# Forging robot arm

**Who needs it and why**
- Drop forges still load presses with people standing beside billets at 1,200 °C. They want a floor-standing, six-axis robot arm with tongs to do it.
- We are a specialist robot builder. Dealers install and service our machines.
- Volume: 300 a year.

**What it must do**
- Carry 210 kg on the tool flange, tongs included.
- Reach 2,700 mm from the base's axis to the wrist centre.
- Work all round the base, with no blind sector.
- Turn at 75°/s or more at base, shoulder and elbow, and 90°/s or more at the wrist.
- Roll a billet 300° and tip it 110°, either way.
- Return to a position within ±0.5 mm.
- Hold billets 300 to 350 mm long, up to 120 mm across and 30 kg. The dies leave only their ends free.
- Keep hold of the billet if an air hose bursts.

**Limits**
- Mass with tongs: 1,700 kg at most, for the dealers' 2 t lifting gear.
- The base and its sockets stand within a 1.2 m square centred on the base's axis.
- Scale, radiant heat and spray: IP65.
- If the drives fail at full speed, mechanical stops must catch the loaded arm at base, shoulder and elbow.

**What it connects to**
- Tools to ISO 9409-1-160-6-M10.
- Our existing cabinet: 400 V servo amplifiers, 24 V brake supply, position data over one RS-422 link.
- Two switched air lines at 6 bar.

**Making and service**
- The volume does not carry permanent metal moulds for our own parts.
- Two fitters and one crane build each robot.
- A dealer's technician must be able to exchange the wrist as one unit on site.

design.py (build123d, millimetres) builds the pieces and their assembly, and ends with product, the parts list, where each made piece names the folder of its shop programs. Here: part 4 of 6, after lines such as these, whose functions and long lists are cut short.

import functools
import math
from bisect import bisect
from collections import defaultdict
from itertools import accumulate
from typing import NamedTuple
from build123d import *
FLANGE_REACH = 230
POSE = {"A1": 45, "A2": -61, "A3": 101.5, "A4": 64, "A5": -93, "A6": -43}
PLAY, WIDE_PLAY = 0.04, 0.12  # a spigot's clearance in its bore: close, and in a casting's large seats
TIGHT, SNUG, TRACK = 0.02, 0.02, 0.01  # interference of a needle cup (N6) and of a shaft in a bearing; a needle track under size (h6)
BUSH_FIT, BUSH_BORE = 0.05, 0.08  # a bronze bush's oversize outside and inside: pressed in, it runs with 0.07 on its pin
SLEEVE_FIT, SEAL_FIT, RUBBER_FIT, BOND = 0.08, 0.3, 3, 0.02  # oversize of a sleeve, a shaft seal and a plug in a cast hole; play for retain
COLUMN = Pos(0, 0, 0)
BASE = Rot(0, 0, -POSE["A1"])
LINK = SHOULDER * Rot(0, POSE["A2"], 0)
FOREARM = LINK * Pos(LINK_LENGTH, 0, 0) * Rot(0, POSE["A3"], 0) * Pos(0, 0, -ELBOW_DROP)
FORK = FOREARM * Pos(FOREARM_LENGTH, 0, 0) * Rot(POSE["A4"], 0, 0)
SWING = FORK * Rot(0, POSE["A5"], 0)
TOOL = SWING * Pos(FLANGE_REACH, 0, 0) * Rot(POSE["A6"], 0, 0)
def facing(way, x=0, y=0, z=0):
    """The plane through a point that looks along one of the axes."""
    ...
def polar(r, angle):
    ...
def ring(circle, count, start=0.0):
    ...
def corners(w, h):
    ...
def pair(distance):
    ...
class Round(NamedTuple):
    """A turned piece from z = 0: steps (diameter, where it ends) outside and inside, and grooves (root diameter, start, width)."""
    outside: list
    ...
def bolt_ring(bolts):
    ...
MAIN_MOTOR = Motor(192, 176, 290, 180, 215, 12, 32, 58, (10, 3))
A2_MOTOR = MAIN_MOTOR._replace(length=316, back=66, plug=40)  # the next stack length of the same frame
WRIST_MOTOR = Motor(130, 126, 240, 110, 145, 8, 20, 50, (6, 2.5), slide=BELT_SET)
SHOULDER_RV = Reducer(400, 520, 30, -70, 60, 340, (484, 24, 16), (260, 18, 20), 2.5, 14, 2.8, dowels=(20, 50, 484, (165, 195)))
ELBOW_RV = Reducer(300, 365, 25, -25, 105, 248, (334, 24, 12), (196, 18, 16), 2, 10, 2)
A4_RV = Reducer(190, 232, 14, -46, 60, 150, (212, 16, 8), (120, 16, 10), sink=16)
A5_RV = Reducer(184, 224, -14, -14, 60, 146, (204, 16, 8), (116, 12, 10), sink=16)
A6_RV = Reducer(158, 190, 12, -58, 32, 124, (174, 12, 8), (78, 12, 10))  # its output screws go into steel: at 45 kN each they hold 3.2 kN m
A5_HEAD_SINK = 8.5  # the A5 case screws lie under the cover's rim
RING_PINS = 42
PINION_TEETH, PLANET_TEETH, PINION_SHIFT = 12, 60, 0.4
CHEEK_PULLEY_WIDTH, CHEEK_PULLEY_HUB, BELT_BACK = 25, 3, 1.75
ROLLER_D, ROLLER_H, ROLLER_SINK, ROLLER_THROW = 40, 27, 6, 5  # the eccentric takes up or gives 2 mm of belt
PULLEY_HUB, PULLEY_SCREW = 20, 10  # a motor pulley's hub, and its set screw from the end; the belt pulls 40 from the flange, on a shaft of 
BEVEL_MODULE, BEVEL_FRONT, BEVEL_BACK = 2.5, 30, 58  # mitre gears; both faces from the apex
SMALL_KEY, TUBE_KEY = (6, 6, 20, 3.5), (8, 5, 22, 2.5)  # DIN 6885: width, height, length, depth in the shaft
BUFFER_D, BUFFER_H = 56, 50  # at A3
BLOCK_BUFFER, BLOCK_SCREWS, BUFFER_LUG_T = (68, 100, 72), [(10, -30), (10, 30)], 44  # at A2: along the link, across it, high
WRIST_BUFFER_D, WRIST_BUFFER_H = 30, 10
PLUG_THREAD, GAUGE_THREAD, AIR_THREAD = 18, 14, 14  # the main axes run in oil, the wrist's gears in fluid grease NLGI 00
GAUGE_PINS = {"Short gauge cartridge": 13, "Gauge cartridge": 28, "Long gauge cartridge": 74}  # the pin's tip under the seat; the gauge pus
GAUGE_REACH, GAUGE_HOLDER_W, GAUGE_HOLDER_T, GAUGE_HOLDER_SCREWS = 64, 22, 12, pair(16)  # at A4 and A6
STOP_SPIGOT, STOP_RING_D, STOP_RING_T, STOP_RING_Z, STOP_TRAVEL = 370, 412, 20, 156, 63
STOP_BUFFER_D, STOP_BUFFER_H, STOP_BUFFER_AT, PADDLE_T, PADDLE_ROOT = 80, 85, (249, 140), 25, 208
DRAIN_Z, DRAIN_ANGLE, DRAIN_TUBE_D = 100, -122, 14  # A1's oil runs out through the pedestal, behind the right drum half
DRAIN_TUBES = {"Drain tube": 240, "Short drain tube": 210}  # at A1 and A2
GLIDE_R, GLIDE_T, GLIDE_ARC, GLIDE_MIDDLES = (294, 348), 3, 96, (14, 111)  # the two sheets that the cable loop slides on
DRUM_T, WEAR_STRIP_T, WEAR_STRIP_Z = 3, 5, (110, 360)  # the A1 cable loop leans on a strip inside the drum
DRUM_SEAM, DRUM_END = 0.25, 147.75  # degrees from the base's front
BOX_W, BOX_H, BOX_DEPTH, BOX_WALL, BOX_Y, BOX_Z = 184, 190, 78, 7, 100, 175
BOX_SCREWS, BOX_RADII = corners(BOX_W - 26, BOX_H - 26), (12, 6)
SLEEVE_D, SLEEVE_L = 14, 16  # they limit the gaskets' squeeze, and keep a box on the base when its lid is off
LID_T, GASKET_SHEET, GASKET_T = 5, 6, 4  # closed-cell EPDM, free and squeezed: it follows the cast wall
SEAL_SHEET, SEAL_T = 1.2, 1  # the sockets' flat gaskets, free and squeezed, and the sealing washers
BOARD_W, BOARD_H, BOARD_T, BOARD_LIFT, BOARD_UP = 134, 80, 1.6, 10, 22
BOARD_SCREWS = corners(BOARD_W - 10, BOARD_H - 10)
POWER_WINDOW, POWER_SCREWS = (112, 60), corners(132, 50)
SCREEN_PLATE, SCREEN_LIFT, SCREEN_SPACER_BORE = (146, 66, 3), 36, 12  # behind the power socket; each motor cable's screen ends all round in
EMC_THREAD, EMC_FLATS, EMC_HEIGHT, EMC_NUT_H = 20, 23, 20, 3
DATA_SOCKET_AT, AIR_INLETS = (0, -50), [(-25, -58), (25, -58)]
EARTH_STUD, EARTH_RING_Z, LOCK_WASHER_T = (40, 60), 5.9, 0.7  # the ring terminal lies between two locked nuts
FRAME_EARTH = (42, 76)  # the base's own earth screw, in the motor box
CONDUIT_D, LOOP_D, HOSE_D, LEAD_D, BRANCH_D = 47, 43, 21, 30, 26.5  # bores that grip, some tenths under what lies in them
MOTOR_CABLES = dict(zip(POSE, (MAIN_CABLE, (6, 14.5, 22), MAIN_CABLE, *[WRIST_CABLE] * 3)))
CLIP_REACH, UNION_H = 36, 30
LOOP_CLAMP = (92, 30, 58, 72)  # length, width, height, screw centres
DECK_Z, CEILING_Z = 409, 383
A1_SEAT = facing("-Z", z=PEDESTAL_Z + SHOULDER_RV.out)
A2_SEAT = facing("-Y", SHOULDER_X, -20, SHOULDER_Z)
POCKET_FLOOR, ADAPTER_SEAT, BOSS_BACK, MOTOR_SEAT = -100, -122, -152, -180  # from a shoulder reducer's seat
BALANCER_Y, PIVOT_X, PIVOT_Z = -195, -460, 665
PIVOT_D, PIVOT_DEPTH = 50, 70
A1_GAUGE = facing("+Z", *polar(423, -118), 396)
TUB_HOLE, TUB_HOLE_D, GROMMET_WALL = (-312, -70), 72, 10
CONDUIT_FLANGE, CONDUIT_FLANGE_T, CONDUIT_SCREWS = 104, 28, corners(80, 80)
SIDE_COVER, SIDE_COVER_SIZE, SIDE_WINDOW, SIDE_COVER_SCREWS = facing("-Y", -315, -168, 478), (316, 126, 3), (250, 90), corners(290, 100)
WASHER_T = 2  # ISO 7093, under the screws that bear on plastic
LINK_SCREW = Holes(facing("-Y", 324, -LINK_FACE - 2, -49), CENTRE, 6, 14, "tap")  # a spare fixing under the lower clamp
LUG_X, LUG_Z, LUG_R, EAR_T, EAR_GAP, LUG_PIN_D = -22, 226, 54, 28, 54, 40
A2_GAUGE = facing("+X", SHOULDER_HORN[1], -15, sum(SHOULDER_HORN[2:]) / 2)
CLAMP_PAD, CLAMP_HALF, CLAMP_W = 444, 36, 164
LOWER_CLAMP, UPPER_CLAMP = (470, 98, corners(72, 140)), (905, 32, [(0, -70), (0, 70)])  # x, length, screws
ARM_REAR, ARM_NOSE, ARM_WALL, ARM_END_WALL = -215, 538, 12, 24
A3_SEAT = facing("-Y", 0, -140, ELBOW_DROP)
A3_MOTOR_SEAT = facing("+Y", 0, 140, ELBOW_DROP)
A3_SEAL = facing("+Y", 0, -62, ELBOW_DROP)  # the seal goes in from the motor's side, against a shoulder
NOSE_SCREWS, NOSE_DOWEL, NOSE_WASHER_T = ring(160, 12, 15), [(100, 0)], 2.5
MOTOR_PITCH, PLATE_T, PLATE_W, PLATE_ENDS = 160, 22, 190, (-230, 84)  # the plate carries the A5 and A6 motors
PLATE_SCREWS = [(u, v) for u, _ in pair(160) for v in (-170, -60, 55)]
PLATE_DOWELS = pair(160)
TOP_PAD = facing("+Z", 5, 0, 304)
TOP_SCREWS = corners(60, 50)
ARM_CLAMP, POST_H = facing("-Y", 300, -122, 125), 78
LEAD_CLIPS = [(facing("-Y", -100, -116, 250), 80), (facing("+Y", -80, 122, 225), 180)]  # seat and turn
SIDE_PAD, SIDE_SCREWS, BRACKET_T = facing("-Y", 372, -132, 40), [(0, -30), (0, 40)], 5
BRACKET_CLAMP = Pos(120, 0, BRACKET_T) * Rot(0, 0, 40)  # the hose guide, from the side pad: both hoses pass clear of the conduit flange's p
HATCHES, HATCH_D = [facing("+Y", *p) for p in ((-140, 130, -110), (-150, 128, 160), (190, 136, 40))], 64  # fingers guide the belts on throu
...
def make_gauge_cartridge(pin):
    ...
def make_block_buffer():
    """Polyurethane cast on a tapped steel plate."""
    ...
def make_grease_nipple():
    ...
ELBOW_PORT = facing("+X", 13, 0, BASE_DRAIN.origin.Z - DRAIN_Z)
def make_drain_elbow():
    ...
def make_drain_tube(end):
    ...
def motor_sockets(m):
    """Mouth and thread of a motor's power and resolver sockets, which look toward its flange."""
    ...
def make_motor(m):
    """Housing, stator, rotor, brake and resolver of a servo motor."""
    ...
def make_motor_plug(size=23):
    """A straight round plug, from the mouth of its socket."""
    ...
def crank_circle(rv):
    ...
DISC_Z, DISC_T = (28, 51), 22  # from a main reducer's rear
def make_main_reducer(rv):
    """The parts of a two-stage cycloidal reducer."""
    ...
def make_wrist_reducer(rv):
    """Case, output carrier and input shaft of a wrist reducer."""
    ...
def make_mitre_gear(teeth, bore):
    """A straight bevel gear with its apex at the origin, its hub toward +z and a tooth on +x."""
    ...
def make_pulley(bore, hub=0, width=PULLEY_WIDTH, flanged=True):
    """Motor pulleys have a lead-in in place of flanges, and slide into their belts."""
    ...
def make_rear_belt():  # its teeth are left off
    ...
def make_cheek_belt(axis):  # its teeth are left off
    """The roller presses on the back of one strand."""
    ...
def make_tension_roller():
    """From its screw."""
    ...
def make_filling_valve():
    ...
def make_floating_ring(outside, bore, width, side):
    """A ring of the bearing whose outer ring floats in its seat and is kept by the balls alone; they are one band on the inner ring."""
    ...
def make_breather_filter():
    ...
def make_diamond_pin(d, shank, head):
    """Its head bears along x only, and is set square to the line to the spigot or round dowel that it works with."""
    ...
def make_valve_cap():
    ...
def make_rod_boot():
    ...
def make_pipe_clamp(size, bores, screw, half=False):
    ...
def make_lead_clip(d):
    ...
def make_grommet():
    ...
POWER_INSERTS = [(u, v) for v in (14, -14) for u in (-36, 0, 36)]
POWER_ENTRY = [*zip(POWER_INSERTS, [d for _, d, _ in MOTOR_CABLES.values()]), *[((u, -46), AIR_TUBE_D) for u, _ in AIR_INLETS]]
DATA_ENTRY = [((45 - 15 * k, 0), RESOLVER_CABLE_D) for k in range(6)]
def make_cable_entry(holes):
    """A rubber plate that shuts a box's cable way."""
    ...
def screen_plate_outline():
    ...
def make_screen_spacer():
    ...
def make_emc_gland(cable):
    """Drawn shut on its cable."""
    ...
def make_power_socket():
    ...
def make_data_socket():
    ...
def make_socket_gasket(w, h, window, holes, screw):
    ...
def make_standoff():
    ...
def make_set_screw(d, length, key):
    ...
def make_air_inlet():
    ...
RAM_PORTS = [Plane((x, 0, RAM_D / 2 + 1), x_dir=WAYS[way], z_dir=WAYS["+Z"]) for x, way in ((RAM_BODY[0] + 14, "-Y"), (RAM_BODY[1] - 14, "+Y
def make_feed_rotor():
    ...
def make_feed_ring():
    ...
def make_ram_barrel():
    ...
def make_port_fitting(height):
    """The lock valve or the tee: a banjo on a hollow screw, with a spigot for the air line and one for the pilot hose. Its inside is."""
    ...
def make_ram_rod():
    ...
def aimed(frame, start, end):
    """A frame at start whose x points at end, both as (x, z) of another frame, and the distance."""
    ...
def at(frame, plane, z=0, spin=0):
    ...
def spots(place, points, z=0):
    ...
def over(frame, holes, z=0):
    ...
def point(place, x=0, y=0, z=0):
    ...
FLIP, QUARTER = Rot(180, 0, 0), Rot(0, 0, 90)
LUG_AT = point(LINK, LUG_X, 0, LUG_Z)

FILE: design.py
BALANCER, BALANCER_LENGTH = aimed(Pos(0, BALANCER_Y, 0), (PIVOT_X, PIVOT_Z), LUG_AT[::2])
BARREL = at(BALANCER, facing("+X"))
GLAND_AXIS = BARREL * Rot(0, 0, -VALVE_LEAN)
ROD_START = BALANCER_LENGTH - ROD_EYE_SHANK - ROD_LENGTH
GRIP = TOOL * Pos(FEED_L, 0, 0)
LEVER = at(GRIP, facing("-Y", LEVER_PIVOT[0], 0, LEVER_PIVOT[1]), spin=LEVER_OPEN)
RAM, RAM_LENGTH = aimed(GRIP, RAM_PIVOT, point(GRIP.inverse() * LEVER, *LEVER_EYE)[::2])
TOOL_AXIS, GRIP_AXIS, GRIP_SIDE = at(TOOL, facing("+X")), at(GRIP, facing("+X")), at(GRIP, facing("-Y"))
FEED_RING = at(SWING, facing("+X", FLANGE_REACH), spin=FEED_TURN)
ARM_AXIS = at(FOREARM, facing("+X"))
SHAFT_AXIS = ARM_AXIS * Rot(0, 0, POSE["A4"])
PLATE = at(FOREARM, ARM_BACK)
SEAT = {"A1": at(COLUMN, A1_SEAT), "A2": at(COLUMN, A2_SEAT), "A3": at(FOREARM, A3_SEAT), "A4": at(FOREARM, A4_SEAT), "A5": at(FORK, A5_SEAT), "A6": at(SWING, A6_SEAT)}
RV = {"A1": SHOULDER_RV, "A2": SHOULDER_RV, "A3": ELBOW_RV, "A4": A4_RV, "A5": A5_RV, "A6": A6_RV}
CHAIN = ["base", "column", "link", "forearm", "fork", "swing", "tool"]
CASE_BODY = {"A1": "column", "A2": "column", "A3": "forearm", "A4": "forearm", "A5": "fork", "A6": "swing"}
CARRIER_BODY = {"A1": "base", "A2": "link", "A3": "link", "A4": "fork", "A5": "swing", "A6": "tool"}
SENSE = {"A1": 1, "A2": -1, "A3": 1, "A4": 1, "A5": 1, "A6": 1}  # how a carrier turns in its case as its axis turns
CARRIER = {axis: seat * Rot(0, 0, SENSE[axis] * POSE[axis]) for axis, seat in SEAT.items()}
CRANK_TURN = {axis: -RING_PINS * SENSE[axis] * POSE[axis] for axis in ("A1", "A2", "A3")}
MOTOR_DEPTH = {"A1": MOTOR_SEAT, "A2": MOTOR_SEAT, "A3": A3_SEAT.origin.Y - A3_MOTOR_SEAT.origin.Y}
MOTOR = {**{axis: SEAT[axis] * Pos(0, 0, z) * Rot(0, 0, 180) for axis, z in MOTOR_DEPTH.items()},
         "A4": at(FOREARM, A4_MOTOR_SEAT) * FLIP, **{axis: at(PLATE, seat) * FLIP for axis, seat in MOTOR_SEATS.items()}}
ROTOR = {**MOTOR, **{axis: CARRIER[axis] * Rot(0, 0, -CRANK_TURN[axis] * PLANET_TEETH / PINION_TEETH) * Pos(0, 0, z) for axis, z in MOTOR_DEPTH.items()},
         "A6": SHAFT_AXIS * Pos(0, 0, ARM_REAR - PLATE_T)}
MOTOR_BODY = {axis: "column" if axis in ("A1", "A2") else "forearm" for axis in POSE}
MAIN_AXES, WRIST_AXES = ("A1", "A2", "A3"), ("A4", "A5", "A6")
MOTOR_TYPE = {"A1": MAIN_MOTOR, "A2": A2_MOTOR, "A3": MAIN_MOTOR, **dict.fromkeys(WRIST_AXES, WRIST_MOTOR)}
MOTOR_PLUGS = {axis: [at(place, mouth) for mouth, _ in motor_sockets(MOTOR_TYPE[axis])] for axis, place in MOTOR.items()}
CROSS = {name: at(FORK, on_cheek(axis, x, CHEEK_OUT)) for name, (axis, x) in {**CARTRIDGES, "A5 input": ("A5", 0)}.items()}  # z runs from the apex outward
CROSS_TURN = {"A5 cross": 180 / 32, "A6 cross": 180 / 24, "A6 hinge": 0, "A5 input": 0}  # half a tooth on from the driving mitre gear
GEAR = {name: place * Rot(0, 0, CROSS_TURN[name]) for name, place in CROSS.items()}
A6_INPUT = at(SWING, facing("+X"), spin=180 / 24 - CROSS_TURN["A6 hinge"] + POSE["A5"])
INPUT = {"A4": SHAFT_AXIS * Pos(0, 0, A4_SEAT.origin.X), "A5": SEAT["A5"] * Rot(0, 0, -CROSS_TURN["A5 input"]), "A6": A6_INPUT * Pos(0, 0, A6_SEAT.origin.X)}
DRIVE_BEVEL = {axis: at(FORK, facing("-X", x)) for axis, x in (("A5", A5_APEX), ("A6", A6_APEX))}
BOXES = [at(BASE, seat) for seat in BOX_SEATS]
LID_Z = BOX_DEPTH + 2 * GASKET_T
MOTOR_LID, DATA_LID = [box * Pos(0, 0, LID_Z) for box in BOXES]
EARTH_POINT = MOTOR_LID * Pos(*EARTH_STUD) * FLIP
SCREEN = MOTOR_LID * Pos(0, 0, -SCREEN_LIFT - SCREEN_PLATE[2])
EMC_GLANDS = {axis: SCREEN * Pos(*p) * FLIP for axis, p in zip(POSE, POWER_INSERTS)}
FRAME_EARTH_POINT = BOXES[0] * Pos(*FRAME_EARTH)
EARTH_STACK = [EARTH_POINT * Pos(0, 0, z) for z in (0, EARTH_RING_Z + 1)]
BOARD = DATA_LID * Pos(0, BOARD_UP, -BOARD_LIFT) * Rot(0, 180, 0)
LINK_CLAMPS = [LINK * Pos(x, -CLAMP_PAD - CLAMP_HALF, 0) for x, _, _ in (LOWER_CLAMP, UPPER_CLAMP)]
CONDUIT_FLANGES = [at(COLUMN, RISER), at(FOREARM, ARM_CLAMP, POST_H)]
GROMMET = Pos(*TUB_HOLE, CEILING_Z)
GUARDS = [at(FOREARM, A4_SEAT, A4_RV.thick + 8.5, spin) for spin in (90, 270)]
CLIPS = [at(FOREARM, seat, spin=spin) for seat, spin in LEAD_CLIPS]
PLUGS = [("link", at(LINK, LINK_PLUG)), ("forearm", at(FOREARM, ARM_PLUG)),
         *[("fork", at(FORK, p)) for p in FORK_PLUGS], ("swing", at(SWING, SWING_PLUG))]
GAUGE_HOLDERS = {"A4": at(FORK, A4_GAUGE_PAD), "A6": at(SWING, A6_GAUGE_PAD)}
GAUGES = {"A1": at(COLUMN, A1_GAUGE), "A2": at(LINK, A2_GAUGE), "A3": at(LINK, A3_GAUGE), "A5": at(FORK, A5_GAUGE),
          **{axis: place * Pos(GAUGE_REACH, 0, GAUGE_HOLDER_T) for axis, place in GAUGE_HOLDERS.items()}}
GAUGE_BODY = {"A1": "column", "A2": "link", "A3": "link", "A4": "fork", "A5": "fork", "A6": "swing"}
DOG = at(COLUMN, A1_SEAT, SHOULDER_RV.thick, 180)
STOP_BUFFERS = [at(BASE, facing(side, STOP_BUFFER_AT[0], 0, STOP_BUFFER_AT[1]), PADDLE_T / 2) for side in ("-Y", "+Y")]
DRAIN = at(BASE, BASE_DRAIN, spin=-DRAIN_ANGLE)
BRACKET = at(FOREARM, SIDE_PAD)
PORT_FITTINGS = [at(RAM, mouth) for mouth in RAM_PORTS]
RAM_PINS = [at(RAM, facing("-Y", x), -CLEVIS_W / 2 - 4) for x in (0, RAM_LENGTH)]


def cranks(axis):
    return [place * Rot(0, 0, CRANK_TURN[axis]) for place in spots(CARRIER[axis], ring(crank_circle(RV[axis]), 3))]


def discs(axis):
    rv = RV[axis]
    return [CARRIER[axis] * Pos(*polar(rv.throw, CRANK_TURN[axis] + half), rv.rear + z) * Rot(0, 0, half) for half, z in zip((0, 180), DISC_Z)]


def clamp_halves(place, length):
    return [place * Plane((side * length / 2, 0, 0), x_dir=(0, 0, 1), z_dir=(-side, 0, 0)).location for side in (-1, 1)]


# ================================================================ assembly
BEARINGS = {"6004": (20, 42, 12, 69), "6011": (55, 90, 18, 385), "6207": (35, 72, 17, 290), "6817": (85, 110, 13, 270), "6908": (40, 62, 12, 115)}  # bore, outside, width, grams
COPIES, SETS, BODIES = defaultdict(list), defaultdict(list), {name: [] for name in CHAIN}


def fit(name, piece, *groups):
    """Copies of a piece. Each group is (body, the set it is fitted with, its places)."""
    placed = []
    for body, tag, places in groups:
        for place in places if isinstance(places, list) else [places]:
            copy = f"{name}-{len(COPIES[name]) + 1}"
            for names in (COPIES[name], SETS[tag], BODIES.setdefault(body, [])):
                names.append(copy)
            placed.append(place * piece)
    return placed


def screws(d, length, *groups, kind="Screw"):
    return fit(f"{kind} M{d}x{length}", make_screw(d, length), *groups)


def bearing(size, side, *groups):
    bore, outside, width, _ = BEARINGS[size]
    race = bore + 0.32 * (outside - bore)
    sizes = (race, bore, width) if side == "inner" else (outside - BOND, race + 0.1, width)
    return fit(f"Bearing {size} {side}", make_floating_ring(*sizes, side) if size == "6908" else make_ring(*sizes), *groups)


def motors(name, part, axes):
    piece = make_motor(MOTOR_TYPE[axes[0]])[part]
    return fit(name, piece, *[(f"{a} rotor", f"{a} motor", ROTOR[a]) if part == "rotor" else (MOTOR_BODY[a], f"{a} motor", MOTOR[a]) for a in axes])


def reducers(name, part, *axes):
    rv, groups = RV[axes[0]], []
    for a in axes:
        where = {"case": lambda: [(CASE_BODY[a], SEAT[a])], "carrier": lambda: [(CARRIER_BODY[a], CARRIER[a])], "input": lambda: [(f"{a} input", INPUT[a])],
                 "bearing": lambda: [(CASE_BODY[a], SEAT[a] * Pos(0, 0, rv.rear + z)) for z in (2, 75)], "seal": lambda: [(CASE_BODY[a], SEAT[a] * Pos(0, 0, rv.out - 22))],
                 "crank": lambda: [(f"{a} crank {k}", p) for k, p in enumerate(cranks(a), 1)], "disc": lambda: [(f"{a} disc {k}", p) for k, p in enumerate(discs(a), 1)]}[part]()
        groups += [(body, f"{a} reducer", place) for body, place in where]
    return fit(name, (make_main_reducer if rv.module else make_wrist_reducer)(rv)[part], *groups)


def case_bolts(*axes):
    """At A1 four of them are longer, and hold the stop's dog as well."""
    return [(CASE_BODY[a], f"{a} case screws", spots(SEAT[a], [p for p in bolt_ring(RV[a].case_bolts) if a != "A1" or p[0] > 1 - DOG_SCREWS[0][0]], RV[a].thick)) for a in axes]


def gauges(name, *axes):
    return fit(name, make_gauge_cartridge(GAUGE_PINS[name]), *[(GAUGE_BODY[a], f"{a} gauge", GAUGES[a]) for a in axes])


def glands(name, *axes):
    return fit(name, make_emc_gland(MOTOR_CABLES[axes[0]][1]), *[("base", f"{a} gland", EMC_GLANDS[a]) for a in axes])


def motor_bolts(m, axes):
    return [(MOTOR_BODY[a], f"{a} motor screws", spots(MOTOR[a] * FLIP, ring(m.circle, 4, 45), m.ear)) for a in axes]


def keys(body, tag, place, d, key, places):
    return [(body, f"{tag} {k}", at(place, seat)) for k, seat in enumerate(key_seats(d, key, places), 1)]


def up(place, z):
    return place * Pos(0, 0, z)


if __name__ == "__main__":
    shoulders = ("A1", "A2")
    adapters = {a: up(SEAT[a], ADAPTER_SEAT + ADAPTER.outside[0][1]) * FLIP for a in shoulders}
    middle_tube, outer_tube = up(SHAFT_AXIS, MIDDLE_TUBE_X), up(SHAFT_AXIS, A4_BELT_X)
    coupling_start = CENTRE_SHAFT.outside[0][1] - COUPLING.outside[0][1]
    centre_shaft, wrist_root = up(SHAFT_AXIS, CENTRE_SHAFT_X), up(ARM_AXIS, ARM_NOSE - WRIST_ROOT.outside[0][1])
    belt_planes = {"A4": A4_BELT_X, "A5": A5_BELT_X}
    pivot, lug = at(COLUMN, PIVOT_FACE), at(LINK, LUG_FACE)
    eye_side = at(BALANCER, facing("-Y"), -EYE_W / 2)
    drums = {"left": BASE, "right": BASE * Rot(0, 0, -DRUM_END - DRUM_SEAM)}
    flange = up(TOOL_AXIS, -TOOL_FLANGE.outside[-1][1])
    holder = at(FOREARM, HOLDER_FACE)
    gear_end = CHEEK_OUT + CHEEK_PULLEY_HUB + CHEEK_PULLEY_WIDTH
    plug = make_stud_part(PLUG_THREAD, 12, 23, 4, 8)
    piston, gland, lug_pin = up(BARREL, ROD_START - PISTON_L), up(GLAND_AXIS, GLAND_X), up(lug, -LUG_PIN.outside[0][1])
    floor, hanger, data_socket = at(BASE, FLOOR_CLAMP), at(COLUMN, HANGER), DATA_LID * Pos(*DATA_SOCKET_AT, LID_T + SEAL_T)
    power_socket, flanges = up(MOTOR_LID, LID_T + SEAL_T), list(zip(("column", "forearm"), ("riser", "arm"), CONDUIT_FLANGES))
    union = make_stud_part(AIR_THREAD, 10, 18, UNION_H, 18, 8)
    assembly = Compound(children=[
        *fit("Base", make_base(), ("base", "base", BASE)),  # Base
        *fit("Drum half", make_drum_half(), *[("base", f"{hand} drum", place) for hand, place in drums.items()]),  # Drum half
        *fit("Wear strip", make_wear_strip(), *[("base", f"{hand} strip", place) for hand, place in drums.items()]),  # Wear strip
        *fit("Stop ring", make_profiled(stop_ring_outline(), STOP_RING_T), ("trailing stop", "stop ring", up(BASE, STOP_RING_Z))),  # Stop ring
        *fit("Stop paddle", make_profiled(stop_paddle_outline(), PADDLE_T, PADDLE_HOLES), ("trailing stop", "paddle", at(BASE, SIDEWAYS, -PADDLE_T / 2))),  # Stop paddle
        *fit("Stop dog", make_stop_dog(), ("column", "dog", DOG)),  # Stop dog
        *fit("Glide sheet", make_profiled(glide_outline(), GLIDE_T), ("base", "glide sheets", [at(BASE, holes.plane) for holes in GLIDE_HOLES])),  # Glide sheet
        *fit("Drain elbow", make_drain_elbow(), ("base", "drain elbow", DRAIN)),  # Drain elbow
        *fit("Drain tube", make_drain_tube(DRAIN_TUBES["Drain tube"]), ("base", "drain tube", at(DRAIN, ELBOW_PORT))),  # Drain tube
        *fit("Short drain tube", make_drain_tube(DRAIN_TUBES["Short drain tube"]), ("column", "A2 drain tube", at(COLUMN, A2_DRAIN))),  # Short drain tube
        *fit("Connector box", make_connector_box(), ("base", "boxes", [up(b, GASKET_T) for b in BOXES])),  # Connector box
        *fit("Power cable entry", make_cable_entry(POWER_ENTRY), ("base", "entries", BOXES[0])),  # Power cable entry
        *fit("Data cable entry", make_cable_entry(DATA_ENTRY), ("base", "entries", BOXES[1])),  # Data cable entry
        *fit("Spring sleeve", make_ring(SLEEVE_D + SLEEVE_FIT, 8.5, SLEEVE_L), ("base", "box sleeves", [p for box in BOXES for p in spots(box, BOX_SCREWS, -SLEEVE_DEPTH)]),
             ("base", "lid sleeves", [p for box in BOXES for p in spots(box, BOX_SCREWS, LID_Z - SLEEVE_L)])),  # Spring sleeve
        *fit("Box gasket", make_box_gasket(), ("base", "wall gaskets", BOXES), ("base", "lid gaskets", [up(b, LID_Z - GASKET_T) for b in BOXES])),  # Box gasket
        *fit("Motor box lid", make_motor_box_lid(), ("base", "motor lid", MOTOR_LID)),  # Motor box lid
        *fit("Data box lid", make_data_box_lid(), ("base", "data lid", DATA_LID)),  # Data box lid
        *fit("Power socket", make_power_socket(), ("base", "power socket", power_socket)),  # Power socket
        *fit("Screen plate", make_profiled(screen_plate_outline(), SCREEN_PLATE[2]), ("base", "screen plate", SCREEN)),  # Screen plate
        *fit("Screen spacer", make_screen_spacer(), ("base", "screen spacers", spots(MOTOR_LID * FLIP, POWER_SCREWS))),  # Screen spacer
        *glands("Large EMC gland", "A2"),  # Large EMC gland
        *glands("EMC gland", "A1", "A3"),  # EMC gland
        *glands("Small EMC gland", *WRIST_AXES),  # Small EMC gland
        *fit("Gland nut", make_nut(EMC_THREAD), ("base", "gland nuts", spots(SCREEN, POWER_INSERTS, SCREEN_PLATE[2]))),  # Gland nut
        *fit("Data socket", make_data_socket(), ("base", "data socket", data_socket)),  # Data socket
        *fit("Power socket gasket", make_socket_gasket(144, 72, oblong(*POWER_WINDOW, 3), POWER_SCREWS, 5), ("base", "power gasket", up(power_socket, -SEAL_T))),  # Power socket gasket
        *fit("Data socket gasket", make_socket_gasket(32, 32, Face(Wire.make_circle(10.25)), corners(24, 24), 3), ("base", "data gasket", up(data_socket, -SEAL_T))),  # Data socket gasket
        *fit("Sealing washer 14", make_ring(21, 14.2, SEAL_T), ("base", "motor lid seals", spots(MOTOR_LID, AIR_INLETS, LID_T))),  # Sealing washer 14
        *fit("Sealing washer 6", make_ring(11, 6.2, SEAL_T), ("base", "motor lid seals", MOTOR_LID * Pos(*EARTH_STUD, LID_T))),  # Sealing washer 6
        *fit("Sealing washer 5", make_ring(9, 5.2, SEAL_T), ("base", "power socket seals", spots(power_socket, POWER_SCREWS, 5))),  # Sealing washer 5
        *fit("Sealing washer 3", make_ring(7, 3.2, SEAL_T),
             ("base", "data lid seals", spots(data_socket, corners(24, 24), 3) + spots(DATA_LID * Pos(0, BOARD_UP), BOARD_SCREWS, LID_T))),  # Sealing washer 3
        *fit("Air inlet", make_air_inlet(), ("base", "air inlets", spots(MOTOR_LID, AIR_INLETS, LID_T + SEAL_T))),  # Air inlet
        *fit("Inlet nut", make_nut(AIR_THREAD), ("base", "inlet nuts", [p * FLIP for p in spots(MOTOR_LID, AIR_INLETS)])),  # Inlet nut
        *fit("Standoff", make_standoff(), ("base", "standoffs", spots(BOARD, BOARD_SCREWS, -BOARD_LIFT))),  # Standoff
        *fit("Resolver board", make_resolver_board(), ("base", "board", BOARD)),  # Resolver board
        *fit("Column", make_column(), ("column", "column", COLUMN)),  # Column
        *fit("Side cover", make_profiled(side_cover_outline(), SIDE_COVER_SIZE[2]), ("column", "side cover", at(COLUMN, SIDE_COVER))),  # Side cover
        *fit("Link arm", make_link_arm(), ("link", "link", LINK)),  # Link arm
        *fit("Large core plug", make_ring(LINK_WINDOWS[0][1] + RUBBER_FIT, 0, 4), ("link", "core plug 0", at(LINK, LINK_WINDOWS[0][0]))),  # Large core plug
        *fit("Small core plug", make_ring(LINK_WINDOWS[1][1] + RUBBER_FIT, 0, 12), ("link", "core plug 1", at(LINK, LINK_WINDOWS[1][0]))),  # Small core plug
        *fit("Forearm", make_forearm(), ("forearm", "forearm", FOREARM)),  # Forearm
        *fit("Hatch plug", make_turned(Round([(HATCH_D + 1, 12), (HATCH_D + 10, 15)], edge=1)), ("forearm", "hatch plugs", [at(FOREARM, p, -12) for p in HATCHES])),  # Hatch plug
        *fit("Motor plate", make_profiled(motor_plate_outline(), PLATE_T, PLATE_CUTS), ("forearm", "motor plate", PLATE)),  # Motor plate
        *fit("Wrist root", make_drilled(WRIST_ROOT, ROOT_HOLES), ("forearm", "wrist root", wrist_root)),  # Wrist root

        *fit("Guard ring half", make_profiled(guard_half_outline(), GUARD_W, GUARD_CUTS), *[("forearm", f"guard half {k}", p) for k, p in enumerate(GUARDS)]),  # Guard ring half
        *fit("Wrist fork", make_wrist_fork(), ("fork", "fork", FORK)),  # Wrist fork
        *fit("Long cheek cover", make_long_cheek_cover(), ("fork", "A5 cover", at(FORK, CHEEKS["A5"][0]))),  # Long cheek cover
        *fit("Short cheek cover", make_short_cheek_cover(), ("fork", "A6 cover", at(FORK, CHEEKS["A6"][0]))),  # Short cheek cover
        *fit("Swing housing", make_swing_housing(), ("swing", "swing housing", SWING)),  # Swing housing
        *fit("Tool flange", make_drilled(TOOL_FLANGE, [*FLANGE_CUTS, FLANGE_NOTCH]), ("tool", "tool flange", flange)),  # Tool flange

        *reducers("Shoulder reducer case", "case", *shoulders),  # Shoulder reducer case
        *reducers("Shoulder reducer carrier", "carrier", *shoulders),  # Shoulder reducer carrier
        *reducers("Shoulder reducer crank", "crank", *shoulders),  # Shoulder reducer crank
        *reducers("Shoulder reducer disc", "disc", *shoulders),  # Shoulder reducer disc
        *reducers("Shoulder reducer bearing", "bearing", *shoulders),  # Shoulder reducer bearing
        *reducers("Shoulder reducer seal", "seal", *shoulders),  # Shoulder reducer seal
        *reducers("Elbow reducer case", "case", "A3"),  # Elbow reducer case
        *reducers("Elbow reducer carrier", "carrier", "A3"),  # Elbow reducer carrier
        *reducers("Elbow reducer crank", "crank", "A3"),  # Elbow reducer crank
        *reducers("Elbow reducer disc", "disc", "A3"),  # Elbow reducer disc
        *reducers("Elbow reducer bearing", "bearing", "A3"),  # Elbow reducer bearing
        *reducers("Elbow reducer seal", "seal", "A3"),  # Elbow reducer seal
        *reducers("A4 reducer case", "case", "A4"),  # A4 reducer case
        *reducers("A4 reducer carrier", "carrier", "A4"),  # A4 reducer carrier
        *reducers("A4 reducer input", "input", "A4"),  # A4 reducer input
        *reducers("A5 reducer case", "case", "A5"),  # A5 reducer case
        *reducers("A5 reducer carrier", "carrier", "A5"),  # A5 reducer carrier
        *reducers("A5 reducer input", "input", "A5"),  # A5 reducer input
        *reducers("A6 reducer case", "case", "A6"),  # A6 reducer case
        *reducers("A6 reducer carrier", "carrier", "A6"),  # A6 reducer carrier
        *reducers("A6 reducer input", "input", "A6"),  # A6 reducer input
        *motors("Main motor housing", "housing", ("A1", "A3")),  # Main motor housing
        *motors("Main motor stator", "stator", ("A1", "A3")),  # Main motor stator
        *motors("Main motor rotor", "rotor", ("A1", "A3")),  # Main motor rotor
        *motors("Main motor brake", "brake", ("A1", "A3")),  # Main motor brake
        *motors("Main motor resolver", "resolver", ("A1", "A3")),  # Main motor resolver
        *motors("A2 motor housing", "housing", ("A2",)),  # A2 motor housing
        *motors("A2 motor stator", "stator", ("A2",)),  # A2 motor stator
        *motors("A2 motor rotor", "rotor", ("A2",)),  # A2 motor rotor
        *motors("A2 motor brake", "brake", ("A2",)),  # A2 motor brake
        *motors("A2 motor resolver", "resolver", ("A2",)),  # A2 motor resolver
        *motors("Wrist motor housing", "housing", WRIST_AXES),  # Wrist motor housing
        *motors("Wrist motor stator", "stator", WRIST_AXES),  # Wrist motor stator
        *motors("Wrist motor rotor", "rotor", WRIST_AXES),  # Wrist motor rotor
        *motors("Wrist motor brake", "brake", WRIST_AXES),  # Wrist motor brake
        *motors("Wrist motor resolver", "resolver", WRIST_AXES),  # Wrist motor resolver
        *fit("Power plug", make_motor_plug(), *[(MOTOR_BODY[a], f"{a} plugs", places[0]) for a, places in MOTOR_PLUGS.items() if a != "A2"]),  # Power plug
        *fit("Large power plug", make_motor_plug(A2_MOTOR.plug), ("column", "A2 plugs", MOTOR_PLUGS["A2"][0])),  # Large power plug
        *fit("Resolver plug", make_motor_plug(), *[(MOTOR_BODY[a], f"{a} plugs", places[1]) for a, places in MOTOR_PLUGS.items()]),  # Resolver plug
        *fit("Motor adapter", make_drilled(ADAPTER, ADAPTER_HOLES), *[("column", f"{a} adapter", p) for a, p in adapters.items()]),  # Motor adapter
        *fit("Adapter seal", make_ring(72 + SEAL_FIT, 55, 8), *[("column", f"{a} seal", up(p, ADAPTER.inside[1][1])) for a, p in adapters.items()]),  # Adapter seal
        *fit("Elbow seal", make_ring(47 + SEAL_FIT, 35, 7), ("forearm", "A3 seal", at(FOREARM, A3_SEAL))),  # Elbow seal
        *fit("Shoulder pinion", make_pinion(PINION, SHOULDER_RV), *[(f"{a} rotor", f"{a} pinion", up(ROTOR[a], 5)) for a in shoulders]),  # Shoulder pinion
        *fit("Elbow pinion", make_pinion(ELBOW_PINION, ELBOW_RV), ("A3 rotor", "A3 pinion", up(ROTOR["A3"], 5))),  # Elbow pinion
        *fit("Set screw", make_set_screw(6, 8, 3), *[(f"{a} rotor", f"{a} set screw", over(up(ROTOR[a], 5), PINION_HOLES[0], -1)) for a in MAIN_AXES],
             *[(f"{a} rotor", f"{a} set screw", at(ROTOR[a], facing("-X", -WRIST_MOTOR.shaft / 2, 0, 5 + PULLEY_SCREW), 8)) for a in belt_planes]),  # Set screw

        *fit("Centre shaft", make_keyed_shaft(CENTRE_SHAFT, 20, SMALL_KEY, CENTRE_KEYS), ("A6 rotor", "centre shaft", centre_shaft)),  # Centre shaft
        *fit("Middle tube", make_keyed_shaft(MIDDLE_TUBE, 40, TUBE_KEY, MIDDLE_KEYS), ("A5 shaft", "middle tube", middle_tube)),  # Middle tube
        *fit("Outer tube", make_keyed_shaft(OUTER_TUBE, 58, TUBE_KEY, OUTER_KEYS), ("A4 input", "outer tube", outer_tube)),  # Outer tube
        *fit("Circlip 58", make_circlip(58), ("A4 input", "outer tube clip", up(outer_tube, OUTER_TUBE.grooves[0][1]))),  # Circlip 58
        *fit("Coupling", make_coupling(), ("A6 rotor", "coupling", up(centre_shaft, coupling_start))),  # Coupling
        *fit("Key 6x6", make_key(SMALL_KEY), *keys("A6 rotor", "centre key", centre_shaft, 20, SMALL_KEY, CENTRE_KEYS),
             *[k for n in CARTRIDGES for k in keys(n, f"{n} key", up(GEAR[n], BEVEL_FRONT - 4), 20, SMALL_KEY, CROSS_KEYS)]),  # Key 6x6
        *fit("Key 8x5", make_key(TUBE_KEY), *keys("A5 shaft", "middle key", middle_tube, 40, TUBE_KEY, MIDDLE_KEYS),
             *keys("A4 input", "outer key", outer_tube, 58, TUBE_KEY, OUTER_KEYS)),  # Key 8x5
        *fit("Motor pulley", make_pulley(WRIST_MOTOR.shaft, PULLEY_HUB, flanged=False), *[(f"{a} rotor", f"{a} motor pulley", up(ROTOR[a], PULLEY_HUB + 5)) for a in belt_planes]),  # Motor pulley
        *fit("A4 tube pulley", make_pulley(58), ("A4 input", "A4 tube pulley", outer_tube)),  # A4 tube pulley
        *fit("A5 tube pulley", make_pulley(40 + SNUG + BOND), ("A5 shaft", "A5 tube pulley", up(SHAFT_AXIS, A5_BELT_X))),  # A5 tube pulley
        *fit("Cheek pulley", make_pulley(20, CHEEK_PULLEY_HUB, CHEEK_PULLEY_WIDTH), *[(n, f"{n} gear", up(GEAR[n], CHEEK_OUT + CHEEK_PULLEY_HUB)) for n in GEAR]),  # Cheek pulley
        *fit("Cheek belt", make_cheek_belt("A6"), ("fork", "A6 cheek belt", up(CROSS["A6 cross"], CHEEK_OUT + CHEEK_PULLEY_HUB))),  # Cheek belt
        *fit("Long cheek belt", make_cheek_belt("A5"), ("fork", "A5 cheek belt", up(CROSS["A5 cross"], CHEEK_OUT + CHEEK_PULLEY_HUB))),  # Long cheek belt
        *fit("Tension roller", make_tension_roller(), *[("fork", f"{a} roller", at(FORK, roller_screw(a))) for a in CHEEKS]),  # Tension roller
        *fit("Toothed belt", make_rear_belt(), *[("forearm", f"{a} belt", up(ARM_AXIS, belt_planes[a]) * Rot(0, 0, spin)) for a, spin in (("A4", -90), ("A5", 90))]),  # Toothed belt
        *fit("Needle bearing HK4020", make_ring(47, 40.04, 20), ("A4 input", "outer needles", outer_tube)),  # Needle bearing HK4020
        *fit("Needle bearing HK2520", make_ring(32, 25.04, 20), ("A5 shaft", "middle needles", up(middle_tube, MIDDLE_TUBE.inside[1][1]))),  # Needle bearing HK2520
        *fit("Hollow mitre gear", make_mitre_gear(32, 40), ("A5 shaft", "A5 drive bevel", DRIVE_BEVEL["A5"])),  # Hollow mitre gear
        *fit("Large mitre gear", make_mitre_gear(32, 20), ("A5 cross", "A5 cross bevel", GEAR["A5 cross"])),  # Large mitre gear
        *fit("Small mitre gear", make_mitre_gear(24, 20), ("A6 rotor", "A6 drive bevel", DRIVE_BEVEL["A6"]), ("A6 cross", "A6 cross bevel", GEAR["A6 cross"]),
             ("A6 hinge", "A6 hinge bevel", GEAR["A6 hinge"]), ("A6 input", "A6 input bevel", A6_INPUT)),  # Small mitre gear
        *fit("Bearing cartridge", make_drilled(CARTRIDGE, CARTRIDGE_HOLES), *[("fork", f"{n} cartridge", up(CROSS[n], BEVEL_BACK)) for n in CARTRIDGES]),  # Bearing cartridge
        *fit("Cross shaft", make_keyed_shaft(CROSS_SHAFT, 20, SMALL_KEY, CROSS_KEYS), *[(n, f"{n} shaft", up(GEAR[n], BEVEL_FRONT - 4)) for n in CARTRIDGES]),  # Cross shaft
        *fit("Cartridge seal", make_ring(35 + SEAL_FIT, 20, 7), *[("fork", f"{n} seal", up(CROSS[n], CHEEK_OUT - 21)) for n in CARTRIDGES]),  # Cartridge seal
        *fit("Hinge seal", make_ring(110 + SEAL_FIT, CARTRIDGE_D - PLAY / 2, HINGE_SEAL_W), ("swing", "hinge seal", up(CROSS["A6 hinge"], SWING_HALF - HINGE_SEAL_W))),  # Hinge seal
        *fit("Bore circlip 72", make_bore_circlip(), ("fork", "A6 drive clip", at(FORK, A6_CLIP_GROOVE.plane))),  # Bore circlip 72
        *fit("Circlip 20", make_circlip(20), *[(n, f"{n} inner clip", up(GEAR[n], BEVEL_FRONT - 1.2)) for n in CARTRIDGES],
             *[(n, f"{n} outer clip", up(GEAR[n], gear_end)) for n in (*CARTRIDGES, "A5 input")], ("A6 input", "A6 input clip", up(A6_INPUT, BEVEL_FRONT - 1.2))),  # Circlip 20
        *bearing("6004", "inner", *[(n, f"{n} bearing {k}", up(CROSS[n], z)) for n in CARTRIDGES for k, z in ((1, BEVEL_BACK), (2, CHEEK_OUT - 12))]),  # Bearing 6004 inner
        *bearing("6004", "outer", *[("fork", f"{n} bearing {k}", up(CROSS[n], z)) for n in CARTRIDGES for k, z in ((1, BEVEL_BACK), (2, CHEEK_OUT - 12))]),  # Bearing 6004 outer
        *bearing("6011", "inner", ("A5 shaft", "A5 drive bearing", up(DRIVE_BEVEL["A5"], BEVEL_BACK))),  # Bearing 6011 inner
        *bearing("6011", "outer", ("fork", "A5 drive bearing", up(DRIVE_BEVEL["A5"], BEVEL_BACK))),  # Bearing 6011 outer
        *bearing("6207", "inner", ("A6 rotor", "A6 drive bearing", up(DRIVE_BEVEL["A6"], 35))),  # Bearing 6207 inner
        *bearing("6207", "outer", ("fork", "A6 drive bearing", up(DRIVE_BEVEL["A6"], 35))),  # Bearing 6207 outer
        *bearing("6817", "inner", ("fork", "swing bearing", up(CROSS["A6 hinge"], HINGE_BEARING_Y))),  # Bearing 6817 inner
        *bearing("6817", "outer", ("swing", "swing bearing", up(CROSS["A6 hinge"], HINGE_BEARING_Y))),  # Bearing 6817 outer
        *bearing("6908", "inner", ("A5 shaft", "rear bearing", middle_tube)),  # Bearing 6908 inner
        *bearing("6908", "outer", ("forearm", "rear bearing", middle_tube)),  # Bearing 6908 outer

        *fit("Balancer eye", make_drilled(REAR_EYE, EYE_CUTS), ("balancer", "balancer eye", eye_side)),  # Balancer eye
        *fit("Balancer jacket", make_turned(JACKET), ("balancer", "jacket", up(BARREL, EYE_FLAT))),  # Balancer jacket
        *fit("Balancer liner", make_drilled(LINER, LINER_HOLES), ("balancer", "liner", up(BARREL, EYE_FLAT))),  # Balancer liner
        *fit("Balancer gland", make_drilled(GLAND, GLAND_CUTS), ("balancer", "gland", gland)),  # Balancer gland
        *fit("Balancer piston", make_turned(PISTON), ("balancer rod", "piston", piston)),  # Balancer piston
        *fit("Balancer rod", make_turned(PISTON_ROD), ("balancer rod", "piston rod", piston)),  # Balancer rod
        *fit("Rod eye", make_rod_eye(), ("balancer rod", "rod eye", at(BALANCER, facing("-Y", BALANCER_LENGTH), -ROD_EYE_W / 2))),  # Rod eye
        *fit("Pivot pin", make_turned(PIVOT_PIN), ("column", "pivot pin", up(pivot, -PIVOT_DEPTH))),  # Pivot pin
        *fit("Lug pin", make_drilled(LUG_PIN, LUG_PIN_HOLES), ("link", "lug pin", lug_pin)),  # Lug pin
        *fit("Grease nipple", make_grease_nipple(), ("link", "nipple", at(lug_pin, NIPPLE_SEAT))),  # Grease nipple
        *fit("Lug shim", make_ring(50, LUG_PIN_D + 0.1, LUG_SHIM), ("link", "lug shim", at(LINK, LUG_BACK))),  # Lug shim
        *fit("Circlip 40", make_circlip(40), ("link", "lug clip", at(LINK, LUG_BACK, LUG_SHIM))),  # Circlip 40
        *fit("Pivot bush", make_ring(58 + BUSH_FIT, PIVOT_D + BUSH_BORE, EYE_W - 14), ("balancer", "pivot bush", up(pivot, 0.2))),  # Pivot bush
        *fit("Breather filter", make_breather_filter(), ("balancer", "breather", at(eye_side, BREATHER.plane))),  # Breather filter
        *fit("Rod eye bush", make_eye_bearing(), ("balancer rod", "rod eye bush", up(lug, -EAR_T - EAR_GAP / 2))),  # Rod eye bush
        *fit("Jacket seal", make_o_ring(LINER.grooves[0]), ("balancer", "liner seal", up(BARREL, EYE_FLAT + LINER.grooves[0][1])),
             ("balancer", "gland seal", up(BARREL, GLAND_X + GLAND.grooves[0][1]))),  # Jacket seal
        *fit("Piston seal", make_ring(PISTON_D + 2 * SEAL_FIT, PISTON.grooves[1][0] - 2 * SEAL_FIT, 6.1), ("balancer rod", "piston seal", up(piston, PISTON.grooves[1][1]))),  # Piston seal
        *fit("Guide ring", make_guide_ring(), *[("balancer rod", f"guide ring {k}", up(piston, z)) for k, (_, z, _) in enumerate(PISTON.grooves[::2])]),  # Guide ring
        *fit("Rod O-ring", make_o_ring(PISTON_ROD.grooves[1], 2), ("balancer rod", "rod O-ring", up(piston, PISTON_ROD.grooves[1][1]))),  # Rod O-ring
        *fit("Rod seal", make_ring(46 + 2 * SEAL_FIT, ROD_D - 2 * SEAL_FIT, 7), ("balancer", "rod seal", up(gland, GLAND.inside[2][1] - 7))),  # Rod seal
        *fit("Rod guide bush", make_ring(40 + BUSH_FIT, ROD_D + BUSH_BORE + 2 * CHROME, 25), ("balancer", "rod bush", up(gland, GLAND.inside[3][1]))),  # Rod guide bush
        *fit("Rod wiper", make_ring(46 + 2 * SEAL_FIT, ROD_D - SEAL_FIT, 7), ("balancer", "wiper", up(gland, GLAND.inside[4][1]))),  # Rod wiper
        *fit("Rod boot", make_rod_boot(), ("balancer", "rod boot", up(BARREL, GLAND_X + GLAND.outside[-2][1]))),  # Rod boot
        *fit("Filling valve", make_filling_valve(), ("balancer", "filling valve", at(gland, VALVE_SEAT))),  # Filling valve
        *fit("Valve cap", make_valve_cap(), ("balancer", "valve cap", at(gland, VALVE_SEAT))),  # Valve cap

        *fit("Plate buffer", make_stud_part(12, 12, STOP_BUFFER_D, STOP_BUFFER_H), *[("trailing stop", f"A1 buffer {k}", p) for k, p in enumerate(STOP_BUFFERS)]),  # Plate buffer
        *fit("Stop buffer", make_stud_part(10, 20, BUFFER_D, BUFFER_H), *[("forearm", f"A3 buffer {k}", at(FOREARM, p)) for k, p in enumerate(A3_BUFFERS)]),  # Stop buffer
        *fit("Block buffer", make_block_buffer(), *[("column", f"A2 buffer {k}", at(COLUMN, p)) for k, p in enumerate(A2_BUFFERS)]),  # Block buffer
        *fit("Wrist buffer", make_stud_part(8, 10, WRIST_BUFFER_D, WRIST_BUFFER_H), *[("fork", f"A5 buffer {k}", at(FORK, p)) for k, p in enumerate(A5_BUFFERS)]),  # Wrist buffer
        *fit("Oil plug", plug, *[(body, f"plug {k}", place) for k, (body, place) in enumerate(PLUGS)]),  # Oil plug
        *fit("Filler plug", make_set_screw(PLUG_THREAD, 10, 8), *[("column", f"filler {k}", at(COLUMN, p, -1)) for k, p in enumerate(FILLERS)],
             ("fork", "cover plug", at(at(FORK, CHEEKS["A5"][0]), COVER_PLUG, -2))),  # Filler plug
        *gauges("Gauge cartridge", "A1", "A3", "A5"),  # Gauge cartridge
        *gauges("Long gauge cartridge", "A2"),  # Long gauge cartridge
        *gauges("Short gauge cartridge", "A4", "A6"),  # Short gauge cartridge
        *fit("Gauge holder", make_profiled(gauge_holder_outline(), GAUGE_HOLDER_T, GAUGE_HOLDER_CUTS), *[(GAUGE_BODY[a], f"{a} gauge holder", p) for a, p in GAUGE_HOLDERS.items()]),  # Gauge holder
        *fit("Loop clamp", make_pipe_clamp(LOOP_CLAMP, ((0, LOOP_D),), 8, True), ("base", "floor clamp", floor), ("column", "hanger", hanger),
             ("base", "floor cap", up(floor, LOOP_CLAMP[2]) * FLIP), ("column", "hanger cap", up(hanger, LOOP_CLAMP[2]) * FLIP)),  # Loop clamp
        *fit("Conduit flange", make_profiled(conduit_flange_outline(), CONDUIT_FLANGE_T, FLANGE_CLAMP_CUTS),
             *[(body, f"{tag} flange {k}", p * Rot(0, 0, 180 * k)) for body, tag, p in flanges for k in (0, 1)]),  # Conduit flange
        *fit("Flange post", make_turned(POST), ("forearm", "posts", spots(at(FOREARM, ARM_CLAMP), CONDUIT_SCREWS))),  # Flange post
        *fit("Lower clamp half", make_clamp_half(LOWER_CLAMP), *[("link", f"clamp halves {k}", p) for k, p in enumerate(clamp_halves(LINK_CLAMPS[0], LOWER_CLAMP[1]))]),  # Lower clamp half
        *fit("Upper clamp half", make_clamp_half(UPPER_CLAMP), *[("link", f"clamp halves {k}", p) for k, p in enumerate(clamp_halves(LINK_CLAMPS[1], UPPER_CLAMP[1]))]),  # Upper clamp half
        *fit("Grommet", make_grommet(), ("column", "grommet", GROMMET)),  # Grommet
        *fit("Lead clip", make_lead_clip(LEAD_D), *[("forearm", f"lead clip {k}", p) for k, p in enumerate(CLIPS)]),  # Lead clip
        *fit("Branch clip", make_lead_clip(BRANCH_D), ("column", "skirt clip", SKIRT_CLIP.location)),  # Branch clip
        *fit("Hose holder", make_hose_holder(), ("forearm", "hose holder", FOREARM)),  # Hose holder
        *fit("Hose clamp", make_pipe_clamp(TWIN_CLAMP, tuple((u, HOSE_D) for u, _ in pair(TWIN_CLAMP[4])), 6), ("forearm", "hose clamp", holder)),  # Hose clamp
        *fit("Hose guide", make_pipe_clamp(TWIN_CLAMP, tuple((u, GUIDE_BORE) for u, _ in pair(TWIN_CLAMP[4])), 6), ("forearm", "side clamp", BRACKET * BRACKET_CLAMP)),  # Hose guide
        *fit("Hose bracket", make_profiled(hose_bracket_outline(), BRACKET_T, BRACKET_HOLES), ("forearm", "bracket", BRACKET)),  # Hose bracket

        *fit("Torque arm", make_profiled(torque_arm_outline(), TORQUE_ARM_T), ("swing", "torque arm", up(SEAT["A6"], A6_RV.thick))),  # Torque arm
        *fit("Feed-through hub", make_feed_rotor(), ("tool", "feed-through", TOOL_AXIS)),  # Feed-through hub
        *fit("Feed-through ring", make_feed_ring(), ("swing", "feed-through", FEED_RING)),  # Feed-through ring
        *fit("Thermal barrier", make_drilled(BARRIER, BARRIER_HOLES), ("tool", "barrier", up(GRIP_AXIS, -BARRIER.outside[0][1]))),  # Thermal barrier
        *fit("Gripper plate", make_profiled(gripper_plate_outline(), GRIP_PLATE_T, GRIP_PLATE_HOLES), ("tool", "gripper plate", up(GRIP_AXIS, BARRIER_T))),  # Gripper plate
        *fit("Gripper neck", make_turned(NECK), ("tool", "neck", up(GRIP_AXIS, NECK_X))),  # Gripper neck
        *fit("Neck collar", make_turned(COLLAR), *[("tool", f"collar {k}", up(GRIP_AXIS, x)) for k, x in enumerate(COLLARS)]),  # Neck collar
        *fit("Neck rib", make_profiled(rib_outline(), RIB_T), *[("tool", f"rib {k}", at(GRIP * Rot(60 * k, 0, 0), facing("-Y"), -RIB_T / 2)) for k in range(1, 6)]),  # Neck rib
        *fit("Cylinder lug", make_profiled(ram_lug_outline(), LUG_T, RAM_LUG_CUTS), ("tool", "ram lug", up(GRIP_SIDE, -LUG_T / 2))),  # Cylinder lug

        *fit("Fixed jaw", make_profiled(fixed_jaw_outline(), JAW_W, FIXED_JAW_CUTS), ("tool", "fixed jaw", up(GRIP_SIDE, -JAW_W / 2))),  # Fixed jaw
        *fit("Head plate", make_profiled(head_plate_outline(), HEAD_T), ("tool", "head", up(GRIP_AXIS, HEAD_X))),  # Head plate
        *fit("Head cheek", make_profiled(head_cheek_outline(), LEVER_T, HEAD_CUTS), ("tool", "head cheeks", [up(GRIP_SIDE, z) for z in (-HEAD_W / 2, HEAD_W / 2 - LEVER_T)])),  # Head cheek
        *fit("Jaw lever", make_profiled(lever_outline(), LEVER_T, LEVER_CUTS), ("jaw", "lever", up(LEVER, -LEVER_T / 2))),  # Jaw lever
        *fit("Moving jaw", make_profiled(jaw_outline(), JAW_W), ("jaw", "moving jaw", up(LEVER, -JAW_W / 2))),  # Moving jaw
        *fit("Lever bush", make_ring(30 + BUSH_FIT, 25 + BUSH_BORE, LEVER_T), ("jaw", "lever bush", up(LEVER, -LEVER_T / 2))),  # Lever bush
        *fit("Lever pin", make_turned(LEVER_PIN), ("tool", "lever pin", up(LEVER, -HEAD_W / 2 - 5))),  # Lever pin
        *fit("Circlip 25", make_circlip(25), ("tool", "lever clip", up(LEVER, -HEAD_W / 2 - 1.2))),  # Circlip 25
        *fit("Gripper cylinder", make_ram_barrel(), ("ram", "ram", RAM)),  # Gripper cylinder
        *fit("Gripper piston", make_ram_rod(), ("ram rod", "ram", RAM)),  # Gripper piston
        *fit("Lock valve", make_port_fitting(40), ("ram", "port fittings", PORT_FITTINGS[0])),  # Lock valve
        *fit("Pilot tee", make_port_fitting(28), ("ram", "port fittings", PORT_FITTINGS[1])),  # Pilot tee
        *fit("Clevis pin", make_turned(RAM_PIN), *[(body, "ram pins", p) for body, p in zip(("ram", "ram rod"), RAM_PINS)]),  # Clevis pin
        *fit("Circlip 16", make_circlip(16), *[(body, "ram clips", up(p, 3)) for body, p in zip(("ram", "ram rod"), RAM_PINS)]),  # Circlip 16
        *fit("Hose union", union, ("tool", "outlet unions", spots(GRIP_AXIS, FEED_OUTLETS)), ("swing", "inlet unions", [at(FEED_RING, p) for p in FEED_INLETS]),
             ("column", "skirt unions", [at(COLUMN, p) for p in BULKHEADS]), ("column", "drum unions", [at(COLUMN, p) for p in UNDER_BULKHEADS])),  # Hose union

        *fit("Dowel 8x24", make_ring(8, 0, 24), ("forearm", "plate dowels", spots(PLATE, PLATE_DOWELS, -14)[0])),  # Dowel 8x24
        *fit("Diamond pin 8x24", make_diamond_pin(8, 14, 10), ("forearm", "plate dowels", spots(PLATE, PLATE_DOWELS)[1] * QUARTER)),  # Diamond pin 8x24
        *fit("Diamond pin 10x24", make_diamond_pin(10, 12, 12), ("tool", "flange dowel", spots(TOOL_AXIS, ISO_DOWEL)),
             ("forearm", "nose dowel", spots(at(FOREARM, ARM_FRONT), NOSE_DOWEL)[0] * QUARTER)),  # Diamond pin 10x24
        *fit("Dowel 20x50", make_ring(20, 0, 50), ("column", "dog dowels", over(DOG, DOG_DOWELS, -DOG_DOWELS.depth)[0])),  # Dowel 20x50
        *fit("Diamond pin 20x50", make_diamond_pin(20, 25, 25), ("column", "dog dowels", over(DOG, DOG_DOWELS)[1])),  # Diamond pin 20x50
        *fit("Dowel 10x35", make_ring(10, 0, 35), ("tool", "gripper dowel", spots(GRIP_AXIS, ISO_DOWEL, -12))),  # Dowel 10x35
        *screws(20, 60, ("base", "A1 output screws", over(BASE, BASE_BOLTS)), ("link", "A2 output screws", over(LINK, LINK_BOLTS[0]))),  # Screw M20x60
        *screws(16, 55, *case_bolts(*shoulders)),  # Screw M16x55
        *screws(16, 55, ("link", "A3 output screws", over(LINK, LINK_BOLTS[1])), kind="Painted screw"),  # Painted screw M16x55
        *screws(12, 50, *case_bolts("A3"), kind="Painted screw"),  # Painted screw M12x50
        *fit("Painted hex screw M8x30", make_hex_screw(8, 30), *case_bolts("A4")),  # Painted hex screw M8x30
        *screws(16, 80, ("column", "dog screws", over(DOG, DOG_BOLTS))),  # Screw M16x80
        *screws(8, 30, ("swing", "A6 case screws", [SEAT["A6"] * Pos(*p, A6_RV.thick + TORQUE_ARM_T * (p in TORQUE_ARM_SCREWS)) for p in bolt_ring(A6_RV.case_bolts)]),
                kind="Painted screw"),  # Painted screw M8x30
        *screws(16, 200, ("column", "pivot screw", up(pivot, PIVOT_PIN.inside[0][1] - PIVOT_DEPTH))),  # Screw M16x200
        *screws(12, 60, ("forearm", "nose screws", over(wrist_root, NOSE_BOLTS, NOSE_WASHER_T))),  # Screw M12x60
        *fit("Hardened washer", make_ring(24, 13, NOSE_WASHER_T), ("forearm", "nose washers", over(wrist_root, NOSE_BOLTS))),  # Hardened washer
        *screws(12, 40, *motor_bolts(MAIN_MOTOR, MAIN_AXES)),  # Screw M12x40
        *screws(10, 80, ("tool", "gripper screws", spots(GRIP_AXIS, ISO_SCREWS, NECK_X)),
                ("swing", "A5 output screws", spots(CARRIER["A5"] * FLIP, A5_OUT_SCREWS, -A5_RV.rear - A5_RV.sink))),  # Screw M10x80
        *screws(10, 25, ("tool", "A6 output screws", over(flange, FLANGE_BOLTS))),  # Screw M10x25
        *screws(8, 120, ("forearm", "arm flange screws", spots(CONDUIT_FLANGES[1], CONDUIT_SCREWS, CONDUIT_FLANGE_T + WASHER_T))),  # Screw M8x120
        *screws(10, 110, ("fork", "A4 output screws", spots(CARRIER["A4"] * FLIP, bolt_ring(A4_RV.out_bolts), -A4_RV.rear - A4_RV.sink))),  # Screw M10x110
        *screws(8, 110, ("base", "box screws", [p for lid in (MOTOR_LID, DATA_LID) for p in spots(lid, BOX_SCREWS, LID_T)])),  # Screw M8x110
        *screws(8, 70, ("base", "floor clamp screws", spots(floor, pair(LOOP_CLAMP[3]), LOOP_CLAMP[2])),
                ("column", "hanger screws", spots(at(COLUMN, HANGER), pair(LOOP_CLAMP[3]), LOOP_CLAMP[2]))),  # Screw M8x70
        *screws(8, 90, ("link", "clamp screws", [p for holes in CLAMP_HOLES for p in over(LINK, holes, 2 * CLAMP_HALF + WASHER_T)])),  # Screw M8x90
        *screws(8, 55, *[("column", f"A2 buffer screws {k}", spots(at(COLUMN, p) * FLIP, BLOCK_SCREWS, BUFFER_LUG_T)) for k, p in enumerate(A2_BUFFERS)]),  # Screw M8x55
        *screws(8, 35, *[("fork", f"{a} roller screw", at(FORK, roller_screw(a), ROLLER_H - ROLLER_SINK)) for a in CHEEKS]),  # Screw M8x35
        *screws(8, 40, ("forearm", "plate screws", spots(PLATE, PLATE_SCREWS, PLATE_T)),
                ("column", "riser screws", spots(CONDUIT_FLANGES[0], CONDUIT_SCREWS, CONDUIT_FLANGE_T + WASHER_T))),  # Screw M8x40
        *screws(8, 30, *motor_bolts(WRIST_MOTOR, WRIST_AXES),
                *[("column", f"{a} adapter screws", over(p, ADAPTER_HOLES[0])) for a, p in adapters.items()]),  # Screw M8x30
        *screws(8, 20, ("forearm", "holder screws", spots(at(FOREARM, TOP_PAD), TOP_SCREWS, HOLDER_T)), *[("forearm", f"clip screw {k}", up(p, 3)) for k, p in enumerate(CLIPS)],
                ("column", "skirt clip screw", at(COLUMN, SKIRT_CLIP, 3)), ("fork", "A5 case screws", over(FORK, A5_CASE_HOLES, -A5_RV.thick - A5_HEAD_SINK)),
                ("forearm", "bracket screws", spots(BRACKET, SIDE_SCREWS, BRACKET_T))),  # Screw M8x20
        *screws(6, 55, ("forearm", "hose clamp screws", spots(holder, pair(TWIN_CLAMP[3]), TWIN_CLAMP[2]))),  # Screw M6x55
        *screws(6, 45, *[("fork", f"{a} cover screws", spots(at(FORK, face), cover_screws(length), COVER_H - 9)) for a, (face, length) in CHEEKS.items()],
                ("forearm", "side clamp screws", over(BRACKET, BRACKET_HOLES[0], TWIN_CLAMP[2]))),  # Screw M6x45
        *screws(6, 12, *[("base", f"drum screw {k}", over(BASE, holes, DRUM_T)) for k, holes in enumerate(DRUM_HOLES)],
                ("base", "frame screw", up(FRAME_EARTH_POINT, LOCK_WASHER_T + 1)), ("base", "glide screws", [p for holes in GLIDE_HOLES for p in over(BASE, holes, GLIDE_T)]),
                ("column", "side cover screws", spots(at(COLUMN, SIDE_COVER), SIDE_COVER_SCREWS, SIDE_COVER_SIZE[2])),
                ("link", "link screw", over(LINK, LINK_SCREW)), *[("fork", f"rim screw {k}", over(FORK, holes)) for k, holes in enumerate(RIM_HOLES)]),  # Screw M6x12
        *screws(6, 12, ("fork", "root screws", [at(FORK, holes.plane) for holes in ROOT_SCREWS]), kind="Painted screw"),  # Painted screw M6x12
        *screws(5, 70, *[(body, f"{tag} draw screw {k}", over(p * Rot(0, 0, 180 * k), FLANGE_DRAW_SCREW)) for body, tag, p in flanges for k in (0, 1)]),  # Screw M5x70
